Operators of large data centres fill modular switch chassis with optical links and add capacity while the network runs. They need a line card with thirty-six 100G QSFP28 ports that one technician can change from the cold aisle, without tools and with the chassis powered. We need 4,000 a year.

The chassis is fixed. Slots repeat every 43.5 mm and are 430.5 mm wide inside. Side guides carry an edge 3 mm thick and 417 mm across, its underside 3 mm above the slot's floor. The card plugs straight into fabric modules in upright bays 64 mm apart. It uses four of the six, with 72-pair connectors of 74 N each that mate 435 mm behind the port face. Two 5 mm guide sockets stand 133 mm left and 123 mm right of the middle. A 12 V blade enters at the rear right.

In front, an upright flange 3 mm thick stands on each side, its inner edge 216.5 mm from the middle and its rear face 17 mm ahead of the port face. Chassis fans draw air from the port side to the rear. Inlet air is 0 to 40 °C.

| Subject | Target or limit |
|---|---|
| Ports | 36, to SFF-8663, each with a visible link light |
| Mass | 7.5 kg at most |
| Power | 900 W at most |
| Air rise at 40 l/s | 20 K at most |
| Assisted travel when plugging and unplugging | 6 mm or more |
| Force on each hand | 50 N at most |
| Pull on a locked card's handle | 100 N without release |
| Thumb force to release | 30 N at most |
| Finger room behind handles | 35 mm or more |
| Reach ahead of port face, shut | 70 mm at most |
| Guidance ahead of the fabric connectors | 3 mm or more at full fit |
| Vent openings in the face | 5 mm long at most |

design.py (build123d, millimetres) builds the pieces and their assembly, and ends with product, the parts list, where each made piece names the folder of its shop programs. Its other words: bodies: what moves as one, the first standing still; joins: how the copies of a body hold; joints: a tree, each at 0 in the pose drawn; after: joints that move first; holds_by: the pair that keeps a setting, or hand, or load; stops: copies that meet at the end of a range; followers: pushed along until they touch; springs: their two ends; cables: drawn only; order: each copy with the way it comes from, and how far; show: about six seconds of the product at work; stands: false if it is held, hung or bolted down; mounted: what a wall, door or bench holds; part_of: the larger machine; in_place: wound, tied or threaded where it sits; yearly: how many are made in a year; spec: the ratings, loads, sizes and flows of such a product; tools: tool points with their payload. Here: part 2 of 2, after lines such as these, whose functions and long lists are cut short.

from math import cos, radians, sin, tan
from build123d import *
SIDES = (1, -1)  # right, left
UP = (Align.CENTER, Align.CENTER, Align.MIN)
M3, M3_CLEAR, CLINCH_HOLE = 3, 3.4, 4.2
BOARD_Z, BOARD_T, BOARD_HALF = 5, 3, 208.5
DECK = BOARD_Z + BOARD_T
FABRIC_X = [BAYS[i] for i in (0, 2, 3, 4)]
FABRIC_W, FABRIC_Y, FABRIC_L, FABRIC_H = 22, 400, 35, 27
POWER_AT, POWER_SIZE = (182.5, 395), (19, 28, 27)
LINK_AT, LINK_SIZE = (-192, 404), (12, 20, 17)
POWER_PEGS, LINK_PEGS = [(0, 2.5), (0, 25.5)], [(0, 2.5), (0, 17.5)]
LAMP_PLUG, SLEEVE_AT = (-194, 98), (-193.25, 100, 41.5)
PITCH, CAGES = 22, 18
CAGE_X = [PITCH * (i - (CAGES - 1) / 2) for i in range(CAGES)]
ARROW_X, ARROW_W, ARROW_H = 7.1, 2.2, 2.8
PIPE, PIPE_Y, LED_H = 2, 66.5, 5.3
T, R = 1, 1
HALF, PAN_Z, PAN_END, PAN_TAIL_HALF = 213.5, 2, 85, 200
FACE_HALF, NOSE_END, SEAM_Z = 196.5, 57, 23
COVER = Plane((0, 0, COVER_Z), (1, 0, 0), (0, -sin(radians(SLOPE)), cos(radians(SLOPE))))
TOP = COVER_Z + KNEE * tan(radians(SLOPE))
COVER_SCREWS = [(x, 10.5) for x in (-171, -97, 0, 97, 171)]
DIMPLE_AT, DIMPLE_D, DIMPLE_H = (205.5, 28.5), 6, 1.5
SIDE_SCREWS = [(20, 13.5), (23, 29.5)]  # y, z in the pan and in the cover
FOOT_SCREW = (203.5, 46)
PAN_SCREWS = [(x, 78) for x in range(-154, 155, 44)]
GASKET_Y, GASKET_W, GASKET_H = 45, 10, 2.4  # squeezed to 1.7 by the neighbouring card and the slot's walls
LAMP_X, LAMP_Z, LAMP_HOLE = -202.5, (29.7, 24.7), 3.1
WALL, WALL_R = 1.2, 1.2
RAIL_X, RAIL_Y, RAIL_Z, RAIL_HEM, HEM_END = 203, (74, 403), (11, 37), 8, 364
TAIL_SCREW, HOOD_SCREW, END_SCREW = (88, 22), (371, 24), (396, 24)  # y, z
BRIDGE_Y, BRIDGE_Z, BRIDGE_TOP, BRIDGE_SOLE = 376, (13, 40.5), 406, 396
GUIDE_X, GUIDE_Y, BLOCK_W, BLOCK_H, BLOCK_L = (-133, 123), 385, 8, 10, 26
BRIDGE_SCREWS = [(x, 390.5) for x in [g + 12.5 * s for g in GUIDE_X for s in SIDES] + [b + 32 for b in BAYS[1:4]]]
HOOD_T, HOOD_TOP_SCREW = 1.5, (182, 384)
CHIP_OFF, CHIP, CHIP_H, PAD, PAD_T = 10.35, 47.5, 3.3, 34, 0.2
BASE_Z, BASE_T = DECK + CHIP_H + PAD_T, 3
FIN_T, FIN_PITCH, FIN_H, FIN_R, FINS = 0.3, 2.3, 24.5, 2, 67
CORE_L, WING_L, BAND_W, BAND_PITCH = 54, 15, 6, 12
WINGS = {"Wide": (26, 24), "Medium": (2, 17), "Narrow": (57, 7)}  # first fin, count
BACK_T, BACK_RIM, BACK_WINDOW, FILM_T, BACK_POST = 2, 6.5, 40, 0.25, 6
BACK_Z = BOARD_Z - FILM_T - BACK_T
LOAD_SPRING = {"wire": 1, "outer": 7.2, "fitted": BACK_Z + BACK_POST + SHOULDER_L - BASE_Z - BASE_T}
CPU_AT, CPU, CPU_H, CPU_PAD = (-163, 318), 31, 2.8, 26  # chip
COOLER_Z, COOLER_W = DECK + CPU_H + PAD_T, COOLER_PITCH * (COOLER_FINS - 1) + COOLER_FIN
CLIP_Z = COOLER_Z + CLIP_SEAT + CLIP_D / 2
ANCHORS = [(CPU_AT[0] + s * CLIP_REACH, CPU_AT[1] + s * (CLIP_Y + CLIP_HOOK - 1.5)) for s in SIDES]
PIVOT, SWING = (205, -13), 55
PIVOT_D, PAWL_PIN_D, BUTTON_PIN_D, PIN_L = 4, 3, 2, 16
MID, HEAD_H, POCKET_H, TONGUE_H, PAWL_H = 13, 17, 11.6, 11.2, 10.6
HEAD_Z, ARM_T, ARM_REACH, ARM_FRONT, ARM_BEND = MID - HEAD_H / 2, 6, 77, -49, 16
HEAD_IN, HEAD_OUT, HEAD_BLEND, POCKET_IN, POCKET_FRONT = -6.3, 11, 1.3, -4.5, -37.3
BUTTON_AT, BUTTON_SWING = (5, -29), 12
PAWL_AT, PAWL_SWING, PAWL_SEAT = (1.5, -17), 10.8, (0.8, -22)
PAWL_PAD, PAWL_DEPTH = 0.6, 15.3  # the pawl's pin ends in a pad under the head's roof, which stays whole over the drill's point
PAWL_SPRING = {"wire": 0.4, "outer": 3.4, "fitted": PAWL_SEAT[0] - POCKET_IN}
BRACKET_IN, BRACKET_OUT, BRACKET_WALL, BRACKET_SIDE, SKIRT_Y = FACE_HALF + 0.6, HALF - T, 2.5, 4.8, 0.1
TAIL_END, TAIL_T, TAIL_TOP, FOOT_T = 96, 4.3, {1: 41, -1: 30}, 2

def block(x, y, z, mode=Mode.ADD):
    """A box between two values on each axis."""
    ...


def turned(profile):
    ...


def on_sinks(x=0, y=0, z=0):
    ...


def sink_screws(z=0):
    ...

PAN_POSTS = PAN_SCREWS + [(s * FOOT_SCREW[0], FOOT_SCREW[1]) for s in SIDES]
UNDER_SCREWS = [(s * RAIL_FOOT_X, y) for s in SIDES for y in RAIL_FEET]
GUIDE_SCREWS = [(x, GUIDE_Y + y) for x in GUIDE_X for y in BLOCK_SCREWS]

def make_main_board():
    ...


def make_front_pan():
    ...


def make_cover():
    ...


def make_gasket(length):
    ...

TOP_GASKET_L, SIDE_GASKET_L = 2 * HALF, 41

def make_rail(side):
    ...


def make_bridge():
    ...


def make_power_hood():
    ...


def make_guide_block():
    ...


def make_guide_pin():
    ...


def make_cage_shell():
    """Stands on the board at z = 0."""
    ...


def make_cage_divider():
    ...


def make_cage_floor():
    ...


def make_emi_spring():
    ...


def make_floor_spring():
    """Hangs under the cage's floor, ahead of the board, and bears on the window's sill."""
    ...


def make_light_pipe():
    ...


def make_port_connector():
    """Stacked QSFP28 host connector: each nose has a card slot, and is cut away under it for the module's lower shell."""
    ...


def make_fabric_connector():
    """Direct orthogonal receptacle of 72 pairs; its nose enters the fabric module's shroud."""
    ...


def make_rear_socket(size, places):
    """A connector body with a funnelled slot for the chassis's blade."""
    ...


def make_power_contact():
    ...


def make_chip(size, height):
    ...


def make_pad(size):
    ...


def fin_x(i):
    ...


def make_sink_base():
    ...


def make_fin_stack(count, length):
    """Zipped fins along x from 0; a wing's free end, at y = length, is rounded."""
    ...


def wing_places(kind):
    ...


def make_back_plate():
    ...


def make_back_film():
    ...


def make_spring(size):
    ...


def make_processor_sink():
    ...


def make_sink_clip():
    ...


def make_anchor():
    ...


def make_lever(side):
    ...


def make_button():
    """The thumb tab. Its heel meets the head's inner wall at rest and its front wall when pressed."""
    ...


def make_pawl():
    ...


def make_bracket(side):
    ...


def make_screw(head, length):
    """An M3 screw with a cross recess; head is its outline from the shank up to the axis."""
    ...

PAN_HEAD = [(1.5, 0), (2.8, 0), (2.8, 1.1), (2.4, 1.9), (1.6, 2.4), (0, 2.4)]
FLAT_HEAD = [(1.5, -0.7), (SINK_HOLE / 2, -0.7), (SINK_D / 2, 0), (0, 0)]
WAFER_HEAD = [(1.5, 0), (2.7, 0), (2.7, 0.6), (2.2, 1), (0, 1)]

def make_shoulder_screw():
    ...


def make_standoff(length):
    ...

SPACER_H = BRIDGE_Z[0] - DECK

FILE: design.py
def make_spacer():
    return turned([(M3 / 2, -2), (CLINCH_HOLE / 2, -2), (CLINCH_HOLE / 2, 0), (2.8, 0), (2.8, SPACER_H), (M3 / 2, SPACER_H)])


def make_clinch_nut():
    return turned([(M3 / 2, -0.9), (CLINCH_HOLE / 2, -0.9), (CLINCH_HOLE / 2, 0), (3.15, 0), (3.15, 1.5), (M3 / 2, 1.5)])

def make_dowel(d):
    r, c = d / 2, d / 10
    return turned([(0, 0), (r - c, 0), (r, c), (r, PIN_L - c), (r - c, PIN_L), (0, PIN_L)])


def make_lamp():
    with BuildPart() as part:
        Cylinder(1.5, 5.2, align=UP)
        fillet(part.edges().sort_by(Axis.Z)[-1], 1.4)
        Cylinder(1.9, 1, align=UP)
        for s in SIDES:
            block((s, s * 1.5), (-0.25, 0.25), (-4, 0))
    return part.part


def make_sleeve():
    return turned([(1.75, -3), (2.15, -3), (2.15, 3), (1.75, 3)])


def make_lamp_plug():
    with BuildPart() as part:
        Box(4.5, 10, 8, align=UP)
    return part.part


def ejector(side, at, z):
    return Pos(side * (PIVOT[0] + at[0]), PIVOT[1] + at[1], z)


def facing(side):
    return Rot(0, 90 * side, 0)


if __name__ == "__main__":
    shell, divider, floor, emi_spring = make_cage_shell(), make_cage_divider(), make_cage_floor(), make_emi_spring()
    floor_spring, port, pipe, fabric = make_floor_spring(), make_port_connector(), make_light_pipe(), make_fabric_connector()
    chip, pad, base, back, film = make_chip(CHIP, CHIP_H), make_pad(PAD), make_sink_base(), make_back_plate(), make_back_film()
    core, wing = make_fin_stack(FINS, CORE_L), {kind: make_fin_stack(count, WING_L) for kind, (_, count) in WINGS.items()}
    load_spring, pawl_spring, shoulder_screw = make_spring(LOAD_SPRING), make_spring(PAWL_SPRING), make_shoulder_screw()
    stub, short, long = [make_screw(PAN_HEAD, length) for length in (5, 6, 8)]
    cover_screw, side_screw, wafer, nut = make_screw(FLAT_HEAD, 5), make_screw(FLAT_HEAD, 6), make_screw(WAFER_HEAD, 6), make_clinch_nut()
    pan_post, back_post, spacer, anchor, lamp = make_standoff(BOARD_Z - PAN_Z), make_standoff(BACK_POST), make_spacer(), make_anchor(), make_lamp()
    guide_block, guide_pin, side_gasket = make_guide_block(), make_guide_pin(), make_gasket(SIDE_GASKET_L)
    button, pawl, pivot_pin, button_pin, pawl_pin = make_button(), make_pawl(), make_dowel(PIVOT_D), make_dowel(BUTTON_PIN_D), make_dowel(PAWL_PIN_D)
    cages, flip = [Pos(x, 0, DECK) for x in CAGE_X], Rot(180, 0, 0)
    assembly = Compound(children=[
        Pos(0, 0, BOARD_Z) * make_main_board(),  # Main board-1
        Location() * make_front_pan(),  # Front pan-1
        Location() * make_cover(),  # Cover-1
        Location() * make_rail(1),  # Right rail-1
        Location() * make_rail(-1),  # Left rail-1
        Location() * make_bridge(),  # Rear bridge-1
        Location() * make_power_hood(),  # Power hood-1
        Pos(0, GASKET_Y, TOP) * make_gasket(TOP_GASKET_L),  # Top EMI gasket-1
        *[Pos(s * HALF, GASKET_Y, SEAM_Z) * facing(s) * side_gasket for s in SIDES],  # Side EMI gasket
        *[place * shell for place in cages],  # Cage shell
        *[place * divider for place in cages],  # Cage divider
        *[place * floor for place in cages],  # Cage floor
        *[place * emi_spring for place in cages],  # EMI spring
        *[place * floor_spring for place in cages],  # Floor EMI spring
        *[place * port for place in cages],  # Port connector
        *[place * pipe for place in cages],  # Light pipe
        *[place * Pos(s * ARROW_X, PIPE_Y, 0) * Rot(0, 0, 90) * lamp for place in cages for s in SIDES],  # Port lamp
        *[Pos(x, FABRIC_Y, DECK) * fabric for x in FABRIC_X],  # Fabric connector
        Pos(*POWER_AT, DECK) * make_rear_socket(POWER_SIZE, POWER_PEGS),  # Power connector-1
        Pos(*POWER_AT, DECK) * make_power_contact(),  # Power contact-1
        Pos(*LINK_AT, DECK) * make_rear_socket(LINK_SIZE, LINK_PEGS),  # Management connector-1
        *[Pos(x, GUIDE_Y, DECK) * guide_block for x in GUIDE_X],  # Guide block
        *[Pos(x, GUIDE_Y + BLOCK_L, DECK + BLOCK_H / 2) * Rot(-90, 0, 0) * guide_pin for x in GUIDE_X],  # Guide pin
        *[place * chip for place in on_sinks(CHIP_OFF, 0, DECK)],  # Switch chip
        *[place * pad for place in on_sinks(CHIP_OFF, 0, DECK + CHIP_H)],  # Thermal pad
        *[place * base for place in on_sinks(z=BASE_Z)],  # Heat sink base
        *[place * core for place in on_sinks(fin_x(0), -CORE_L / 2, BASE_Z + BASE_T)],  # Core fin stack
        *[place * wing["Wide"] for place in wing_places("Wide")],  # Wide fin stack
        *[place * wing["Medium"] for place in wing_places("Medium")],  # Medium fin stack
        *[place * wing["Narrow"] for place in wing_places("Narrow")],  # Narrow fin stack
        *[place * back for place in on_sinks(CHIP_OFF, 0, BACK_Z)],  # Back plate
        *[place * film for place in on_sinks(CHIP_OFF, 0, BACK_Z + BACK_T)],  # Insulating film
        *[place * back_post for place in sink_screws(BACK_Z)],  # Back plate standoff
        *[place * load_spring for place in sink_screws(BASE_Z + BASE_T)],  # Load spring
        *[place * shoulder_screw for place in sink_screws(BACK_Z + BACK_POST)],  # Shoulder screw
        Pos(*CPU_AT, DECK) * make_chip(CPU, CPU_H),  # Processor-1
        Pos(*CPU_AT, DECK + CPU_H) * make_pad(CPU_PAD),  # Processor pad-1
        Pos(*CPU_AT, COOLER_Z) * make_processor_sink(),  # Processor heat sink-1
        Pos(*CPU_AT, CLIP_Z) * make_sink_clip(),  # Sink clip-1
        *[Pos(x, y, DECK) * anchor for x, y in ANCHORS],  # Clip anchor
        Location() * make_bracket(1),  # Right bracket-1
        Location() * make_bracket(-1),  # Left bracket-1
        ejector(1, (0, 0), 0) * make_lever(1),  # Right lever-1
        ejector(-1, (0, 0), 0) * make_lever(-1),  # Left lever-1
        *[ejector(s, BUTTON_AT, MID) * Rot(0, 90 - 90 * s, 0) * button for s in SIDES],  # Release button
        *[ejector(s, PAWL_AT, MID - PAWL_PAD / 2) * Rot(0, 90 - 90 * s, 0) * pawl for s in SIDES],  # Pawl
        *[ejector(s, (POCKET_IN, PAWL_SEAT[1]), MID) * facing(s) * pawl_spring for s in SIDES],  # Pawl spring
        *[ejector(s, (0, 0), MID - 8) * pivot_pin for s in SIDES],  # Pivot pin
        *[ejector(s, BUTTON_AT, MID - 7.7) * button_pin for s in SIDES],  # Button pin
        *[ejector(s, PAWL_AT, HEAD_Z + PAWL_DEPTH - PIN_L) * pawl_pin for s in SIDES],  # Pawl pin
        *[Pos(LAMP_X, BRACKET_WALL + 1, z) * Rot(90, 0, 0) * lamp for z in LAMP_Z],  # Lamp
        Pos(*LAMP_PLUG, DECK) * make_lamp_plug(),  # Lamp connector-1
        Pos(SLEEVE_AT) * Rot(90, 0, 0) * make_sleeve(),  # Wire sleeve-1
        *[Pos(x, y, PAN_Z) * pan_post for x, y in PAN_POSTS],  # Pan standoff
        *[Pos(x, y, DECK) * spacer for x, y in BRIDGE_SCREWS],  # Bridge spacer
        *[Pos(x, y, DECK) * short for x, y in PAN_SCREWS],  # Board screw
        *[Pos(x, y, BOARD_Z) * flip * short for x, y in UNDER_SCREWS],  # Under screw
        *[Pos(x, y, BOARD_Z) * flip * long for x, y in GUIDE_SCREWS],  # Block screw
        *[Pos(x, y, BRIDGE_Z[0] + WALL) * short for x, y in BRIDGE_SCREWS],  # Bridge screw
        *[Pos(s * RAIL_X, *END_SCREW) * facing(s) * stub for s in SIDES],  # Rail screw
        *[Pos(s * FOOT_SCREW[0], FOOT_SCREW[1], DECK + FOOT_T) * long for s in SIDES],  # Foot screw
        *[Pos(s * (RAIL_X + TAIL_T), *TAIL_SCREW) * facing(s) * long for s in SIDES],  # Tail screw
        Pos(*HOOD_TOP_SCREW, BRIDGE_Z[1] + HOOD_T) * stub,  # Hood screw-1
        Pos(RAIL_X + 1.9, *HOOD_SCREW) * facing(1) * stub,  # Hood screw-2
        *[COVER.location * Pos(x, y, -2 * T) * flip * nut for x, y in COVER_SCREWS],  # Lip nut
        *[COVER.location * Pos(x, y) * cover_screw for x, y in COVER_SCREWS],  # Cover screw
        *[Pos(s * HALF, *at) * facing(s) * side_screw for at in SIDE_SCREWS for s in SIDES],  # Side screw
        *[COVER.location * Pos(s * DIMPLE_AT[0], DIMPLE_AT[1], -DIMPLE_H) * wafer for s in SIDES],  # Dimple screw
    ])


def made(name, material, finish, **more):
    return {name: {"folder": name.lower().replace(" ", "_"), "material": material, "finish": finish, **more}}


def unit(name, bought, material, finish, grams, **more):
    return {name: {"bought": bought, "material": material, "finish": finish, "grams": grams, **more}}


def thread(male, low, high):
    return {"male": male, "d": M3, "pitch": 0.5, "from": low, "to": high}


def copies(name, count, first=1):
    return [f"{name}-{i}" for i in range(first, first + count)]

def put(names, way, travel):
    return {"put": names, "from": list(way), "travel": travel}


ABOVE, BELOW, FRONT, REAR = (0, 0, 1), (0, 0, -1), (0, -1, 0), (0, 1, 0)

EJECTORS = [(1, "Right", 1), (-1, "Left", 2)]  # side, name, copy


def point(side, at):
    return list(ejector(side, at, MID).position)


def fins_of(sink):
    return [f"Core fin stack-{sink}"] + [name for kind in WINGS for name in copies(f"{kind} fin stack", 2, 2 * sink - 1)]


def lamp_wire(k):
    """One of four wires from the lamps' legs, in a service loop, to their connector."""
    across, down = 1.5 * (k % 2), 1.5 * (k // 2)
    z, lane = LAMP_Z[k // 2], -198.7 - across  # between the last cage and the bracket's post
    x = SLEEVE_AT[0] + 0.75 - across
    return {"d": 1.3, "finish": "black rubber", "through": [
        ["card", [LAMP_X + 1.25 * (-1) ** k, BRACKET_WALL + 4.5, z], [0, 1, 0]], ["card", [lane, 22, z], [0, 1, 0]],
        ["card", [lane, NOSE_END, 37.5 - down], [0, 1, 0.2]], ["card", [lane + 3.5, 73, 40 - down], [0.1, 1, 0.1]],
        *[["card", [x, SLEEVE_AT[1] + y, SLEEVE_AT[2] + 0.75 - down], [0, 1, 0]] for y in (-3, 3)],
        ["card", [x, 116 - down, 30], [0, 0, -1]], ["card", [LAMP_PLUG[0], LAMP_PLUG[1] + 3 - 2 * k, DECK + 7.5], [0, 0, -1]]]}


product = {
    "name": "36-port 100G QSFP28 line card",
    "yearly": 4000,
    "pieces": {
        **made("Main board", "FR4", "green"),
        **made("Front pan", "steel DC01", "zinc steel"),
        **made("Cover", "steel DC01", "zinc steel"),
        **made("Right rail", "galvanised steel DX51D", "zinc steel"),
        **made("Left rail", "galvanised steel DX51D", "zinc steel"),
        **made("Rear bridge", "galvanised steel DX51D", "zinc steel"),
        **made("Power hood", "PC-ABS V0", "black plastic"),
        **made("Top EMI gasket", "foam", "#b5a48e plastic"),  # all three are wrapped in conductive fabric
        **made("Side EMI gasket", "foam", "#b5a48e plastic"),
        **made("Cage shell", "stainless steel 304", "stainless steel"),  # half-hard strip, as are divider and floor
        **made("Cage divider", "stainless steel 304", "stainless steel"),
        **made("Cage floor", "stainless steel 304", "stainless steel"),
        **made("EMI spring", "stainless spring steel 301", "stainless steel", flexible=True),
        **made("Floor EMI spring", "stainless spring steel 301", "stainless steel", flexible=True),
        **made("Light pipe", "PC", "clear"),
        **made("Guide block", "aluminium 6061-T6", "aluminium"),
        **made("Guide pin", "stainless steel 304", "stainless steel"),  # hard-drawn wire
        **made("Thermal pad", "silicone", "grey plastic"),  # both kinds are ceramic-filled, about 5 W/(m K)
        **made("Processor pad", "silicone", "grey plastic"),
        **made("Heat sink base", "copper", "nickel"),
        **made("Core fin stack", "copper", "nickel"),
        **made("Wide fin stack", "copper", "nickel"),
        **made("Medium fin stack", "copper", "nickel"),
        **made("Narrow fin stack", "copper", "nickel"),
        **made("Back plate", "galvanised steel DX51D", "zinc steel"),
        **made("Insulating film", "PC V0", "black plastic"),
        **made("Load spring", "stainless spring steel 301", "stainless steel"),
        **made("Processor heat sink", "aluminium 6063-T6", "black anodised aluminium"),
        **made("Sink clip", "stainless spring steel 301", "stainless steel", flexible=True),
        **made("Right bracket", "zinc", "nickel"),
        **made("Left bracket", "zinc", "nickel"),
        **made("Right lever", "zinc", "nickel"),
        **made("Left lever", "zinc", "nickel"),
        **made("Release button", "zinc", "nickel"),
        **made("Pawl", "sintered stainless steel", "stainless steel"),
        **made("Pawl spring", "stainless spring steel 301", "stainless steel"),
        **unit("Port connector", "stacked QSFP28 connector, 2 x 38 contacts, press-fit", "LCP", "black plastic", 9),
        **unit("Fabric connector", "direct orthogonal connector, 72 pairs, press-fit", "LCP", "#2c2a30 plastic", 38),
        **unit("Power connector", "busbar power connector 12 V 80 A, press-fit", "LCP", "black plastic", 30),
        **unit("Power contact", "busbar power connector 12 V 80 A, press-fit", "copper", "nickel", 2.4),
        **unit("Management connector", "blind-mate signal connector, 12 contacts, press-fit", "LCP", "black plastic", 6),
        **unit("Switch chip", "switch ASIC, BGA 47.5 x 47.5, 110 W", "silicon", "nickel", 28),
        **unit("Processor", "control processor, BGA 31 x 31, 20 W", "silicon", "nickel", 9),
        **unit("Clip anchor", "solder anchor for heat sink clips, 5 mm", "brass", "nickel", 0.1),
        "Port lamp": {"bought": "LED 3", "finish": "clear"},
        **unit("Lamp connector", "wire-to-board header with plug, 4 poles, 2 mm", "PA6", "black plastic", 0.5),
        **unit("Wire sleeve", "heat-shrink sleeve 4.8 x 6", "PE", "red plastic", 0.03),
        **unit("Shoulder screw", "heat sink shoulder screw 4 x 18, M3", "steel", "nickel", 3.4, threads=[thread(True, [0, 0, 0], [0, 0, -5])]),
        **unit("Bridge spacer", "broaching board standoff M3 x 5", "steel", "zinc steel", 0.8, threads=[thread(False, [0, 0, SPACER_H], [0, 0, -2])]),
        **unit("Cover screw", "undercut countersunk screw M3 x 5", "steel", "zinc steel", 0.3, threads=[thread(True, [0, 0, -0.7], [0, 0, -5])]),
        **unit("Side screw", "undercut countersunk screw M3 x 6", "steel", "zinc steel", 0.4, threads=[thread(True, [0, 0, -0.7], [0, 0, -6])]),
        **unit("Dimple screw", "wafer head screw M3 x 6", "steel", "zinc steel", 0.5, threads=[thread(True, [0, 0, 0], [0, 0, -6])]),
        "Lamp": {"bought": "LED 3", "finish": "clear"},
        "Pan standoff": {"bought": "STANDOFF M3x3"},  # standoffs, nuts and spacers clinch or broach into their holes; their teeth are left out
        "Back plate standoff": {"bought": "STANDOFF M3x6"},
        "Lip nut": {"bought": "CLINCH M3"},
        **{f"{name} pin": {"bought": f"hardened dowel pin {d} m6 x {PIN_L}, steel, ISO 8734", "material": "hardened steel, 60 HRC", "finish": "ground steel", "grams": grams}
           for name, d, grams in (("Pivot", PIVOT_D, 1.58), ("Pawl", PAWL_PIN_D, 0.89), ("Button", BUTTON_PIN_D, 0.39))},
        **{f"{name} screw": {"bought": f"ISO7045 M3x{length}"}  # every M3 screw has a locking patch
           for length, names in ((5, ("Rail", "Hood")), (6, ("Board", "Bridge", "Under")), (8, ("Block", "Foot", "Tail"))) for name in names},
    },
    "bodies": {"card": ["Main board-1"], **{body: names for _, side, n in EJECTORS for body, names in (
        (f"{side} lever", [f"{side} lever-1", f"Pivot pin-{n}", f"Button pin-{n}", f"Pawl pin-{n}", f"Pawl spring-{n}"]),
        (f"{side} button", [f"Release button-{n}"]), (f"{side} pawl", [f"Pawl-{n}"]))}},
    "joins": [
        # Connectors hold by their compliant pins, which are left out; their pegs only locate them
        *[[name, "Main board-1", "press"] for name in copies("Cage shell", CAGES) + copies("Port connector", CAGES) + copies("Fabric connector", 4)
          + copies("Bridge spacer", len(BRIDGE_SCREWS)) + ["Power connector-1", "Management connector-1"]],
        *[[name, "Main board-1", "solder"] for name in copies("Port lamp", 2 * CAGES) + copies("Switch chip", 4) + copies("Clip anchor", 2) + ["Processor-1", "Lamp connector-1"]],
        *[[f"{a}-{i}", f"{b}-{i}", how] for i in range(1, CAGES + 1)
          for a, b, how in (("Cage divider", "Cage shell", "snap"), ("EMI spring", "Cage shell", "weld"), ("Floor EMI spring", "Cage floor", "weld"))],
        *[[name, f"Heat sink base-{i}", "solder"] for i in range(1, 5) for name in fins_of(i)],
        # The thermal pads stick by their own tack
        *[[f"{a}-{i}", f"{b}-{i}", "glue"] for i in range(1, 5) for a, b in (("Thermal pad", "Heat sink base"), ("Insulating film", "Back plate"))],
        *[[f"Back plate standoff-{i + 1}", f"Back plate-{i // 4 + 1}", "press"] for i in range(16)],
        *[[name, "Front pan-1", "press"] for name in copies("Pan standoff", len(PAN_POSTS)) + copies("Lip nut", len(COVER_SCREWS))],
        *[[f"Guide pin-{i}", f"Guide block-{i}", "press"] for i in (1, 2)],
        *[[f"{pin} pin-{n}", f"{side} lever-1", "press"] for _, side, n in EJECTORS for pin in ("Pivot", "Button", "Pawl")],
        *[[name, "Left bracket-1", "glue"] for name in copies("Lamp", 2)],
        *[[name, "Cover-1", "glue"] for name in ["Top EMI gasket-1"] + copies("Side EMI gasket", 2)],
        *[[name, "Front pan-1", "glue"] for name in copies("Side EMI gasket", 2)],
        ["Processor pad-1", "Processor heat sink-1", "glue"],
        *[["Sink clip-1", name, "snap"] for name in copies("Clip anchor", 2)],  # each end is pressed down and hooked under its anchor
    ],
    "joints": [joint for s, side, n in EJECTORS for joint in (
        {"name": f"{side} lever", "type": "hinge", "on": "card", "moves": f"{side} lever", "at": point(s, (0, 0)), "axis": [0, 0, s], "range": [0, SWING],
         "after": {f"{side} button": BUTTON_SWING}, "holds_by": [f"Pawl-{n}", f"{side} bracket-1"]},
        {"name": f"{side} button", "type": "hinge", "on": f"{side} lever", "moves": f"{side} button", "at": point(s, BUTTON_AT), "axis": [0, 0, s], "range": [0, BUTTON_SWING]},
        {"name": f"{side} pawl", "type": "hinge", "on": f"{side} lever", "moves": f"{side} pawl", "at": point(s, PAWL_AT), "axis": [0, 0, -s], "range": [0, PAWL_SWING]})],
    "followers": [{"joint": f"{side} pawl", "between": [f"Pawl-{n}", f"Release button-{n}"], "toward": -1} for _, side, n in EJECTORS],
    "stops": [stop for _, side, n in EJECTORS for stop in (
        *[{"joint": f"{side} lever", "at": at, "between": [f"{side} lever-1", f"{side} bracket-1"]} for at in (0, SWING)],
        *[{"joint": f"{side} button", "at": at, "between": [f"Release button-{n}", f"{side} lever-1"]} for at in (0, BUTTON_SWING)])],
    "springs": [{"copy": f"Pawl spring-{n}", "from": [f"{side} lever", point(s, (POCKET_IN, PAWL_SEAT[1]))], "to": [f"{side} pawl", point(s, PAWL_SEAT)]}
                for s, side, n in EJECTORS],
    "cables": [lamp_wire(k) for k in range(4)],
    "order": [
        {"put": ["Main board-1"]},
        put(copies("Switch chip", 4) + copies("Port lamp", 2 * CAGES) + copies("Clip anchor", 2) + ["Processor-1", "Lamp connector-1"], ABOVE, 10),
        put(copies("Fabric connector", 4) + copies("Bridge spacer", len(BRIDGE_SCREWS)) + ["Management connector-1"], ABOVE, 10),
        put(["Power connector-1", "Power contact-1"], ABOVE, 10),
        *[step for i in range(1, CAGES + 1) for step in (
            {"group": f"shell {i}", "steps": [{"put": [f"Cage shell-{i}"]}, put([f"EMI spring-{i}"], ABOVE, 30)]},
            {"group": f"floor {i}", "steps": [{"put": [f"Cage floor-{i}"]}, put([f"Floor EMI spring-{i}"], BELOW, 5)]},
            {"group": f"cage {i}", "steps": [
                {"put": [f"Port connector-{i}"]}, put([f"Light pipe-{i}"], REAR, 70), put([f"Cage divider-{i}"], FRONT, 55),
                put([f"@shell {i}"], ABOVE, 35), put([f"@floor {i}"], BELOW, 6)]},
            put([f"@cage {i}"], ABOVE, 35))],
        *[step for i in range(1, 5) for step in (
            {"group": f"back {i}", "steps": [{"put": [f"Back plate-{i}"]}, put(copies("Back plate standoff", 4, 4 * i - 3), BELOW, 10), put([f"Insulating film-{i}"], ABOVE, 10)]},
            put([f"@back {i}"], BELOW, 15),
            {"group": f"sink {i}", "steps": [{"put": [f"Heat sink base-{i}"]}, put(fins_of(i)[:1], ABOVE, 10), put(fins_of(i)[1:], ABOVE, 30), put([f"Thermal pad-{i}"], BELOW, 5)]},
            put([f"@sink {i}"], ABOVE, 40))],
        put(copies("Load spring", 16), ABOVE, 30),
        put(copies("Shoulder screw", 16), ABOVE, 40),
        {"group": "cooler", "steps": [{"put": ["Processor heat sink-1"]}, put(["Processor pad-1"], BELOW, 5)]},
        put(["@cooler"], ABOVE, 35),
        put(["Sink clip-1"], ABOVE, 35),
        *[step for i in (1, 2) for step in (
            {"group": f"guide {i}", "steps": [{"put": [f"Guide block-{i}"]}, put([f"Guide pin-{i}"], REAR, 15)]}, put([f"@guide {i}"], ABOVE, 35))],
        put(copies("Block screw", len(GUIDE_SCREWS)), BELOW, 15),
        put(["Rear bridge-1"], ABOVE, 35),
        put(copies("Bridge screw", len(BRIDGE_SCREWS)), ABOVE, 40),
        *[put([f"{side} rail-1"], (s, 0, 0), 25) for s, side, _ in EJECTORS],
        put(copies("Under screw", len(UNDER_SCREWS)), BELOW, 15),
        *[put([f"Rail screw-{n}"], (s, 0, 0), 15) for s, _, n in EJECTORS],
        put(["Power hood-1"], ABOVE, 35),
        put(["Hood screw-1"], ABOVE, 10),
        put(["Hood screw-2"], (1, 0, 0), 15),
        {"group": "pan", "steps": [{"put": ["Front pan-1"]}, put(copies("Pan standoff", len(PAN_POSTS)), BELOW, 6),
                                   put(copies("Lip nut", len(COVER_SCREWS)), -COVER.z_dir, 4)]},
        put(["@pan"], FRONT, 100),
        put(copies("Board screw", len(PAN_SCREWS)), ABOVE, 40),
        *[step for s, side, n in EJECTORS for step in (
            {"group": f"{side} ejector", "steps": [
                {"put": [f"{side} lever-1"]}, put([f"Pawl spring-{n}"], (s, 0, 0), 25), put([f"Pawl-{n}"], (s, 0, 0), 25), put([f"Pawl pin-{n}"], BELOW, 25),
                put([f"Release button-{n}"], (s, 0, 0), 25), put([f"Button pin-{n}"], BELOW, 25),
                put([f"{side} bracket-1"], REAR, 25), put([f"Pivot pin-{n}"], ABOVE, 45), *[put(copies("Lamp", 2), REAR, 8)] * (s < 0)]},
            put([f"@{side} ejector"], ABOVE, 50),
            put([f"Foot screw-{n}"], ABOVE, 45),
            put([f"Tail screw-{n}", f"Side screw-{n}"], (s, 0, 0), 15))],
        {"put": ["Wire sleeve-1"], "in_place": "threaded"},
        put(["Cover-1"], ABOVE, 25),
        put(copies("Cover screw", len(COVER_SCREWS)) + copies("Dimple screw", 2), COVER.z_dir, 15),
        *[put([f"Side screw-{n + 2}", f"Side EMI gasket-{n}"], (s, 0, 0), 15) for s, _, n in EJECTORS],
        put(["Top EMI gasket-1"], ABOVE, 10),
    ],
    "show": [
        {"light": True, "seconds": 1},
        {"move": {"Right button": BUTTON_SWING, "Left button": BUTTON_SWING}, "seconds": 0.7},
        {"move": {"Right lever": SWING, "Left lever": SWING}, "seconds": 1.8},
        {"move": {"Right lever": 0, "Left lever": 0}, "seconds": 1.8},
        {"move": {"Right button": 0, "Left button": 0}, "seconds": 0.7},
    ],
    "stands": False,
    "mounted": ["Right bracket-1", "Left bracket-1"],  # the slot's guides carry the board's edges, and the levers' jaws hold the card in
    "part_of": "modular switch chassis",
    "spec": {
        "mates": [["Cage shell-1", "QSFP cage"]],
        "swap": {"pull": [0, -1, 0], "grip": "Right lever-1", "release": "Right button", "tools": False},  # both ejectors are worked together
        "air": {"in": [0, -1, 0], "watts": 792, "rise": 20, "inlet": 40, "m_s": 3},
        "loads": [{"joint": "Right lever", "newtons": 100}],
        "volts": 12, "watts": 792, "grams": 6700,
    },
}
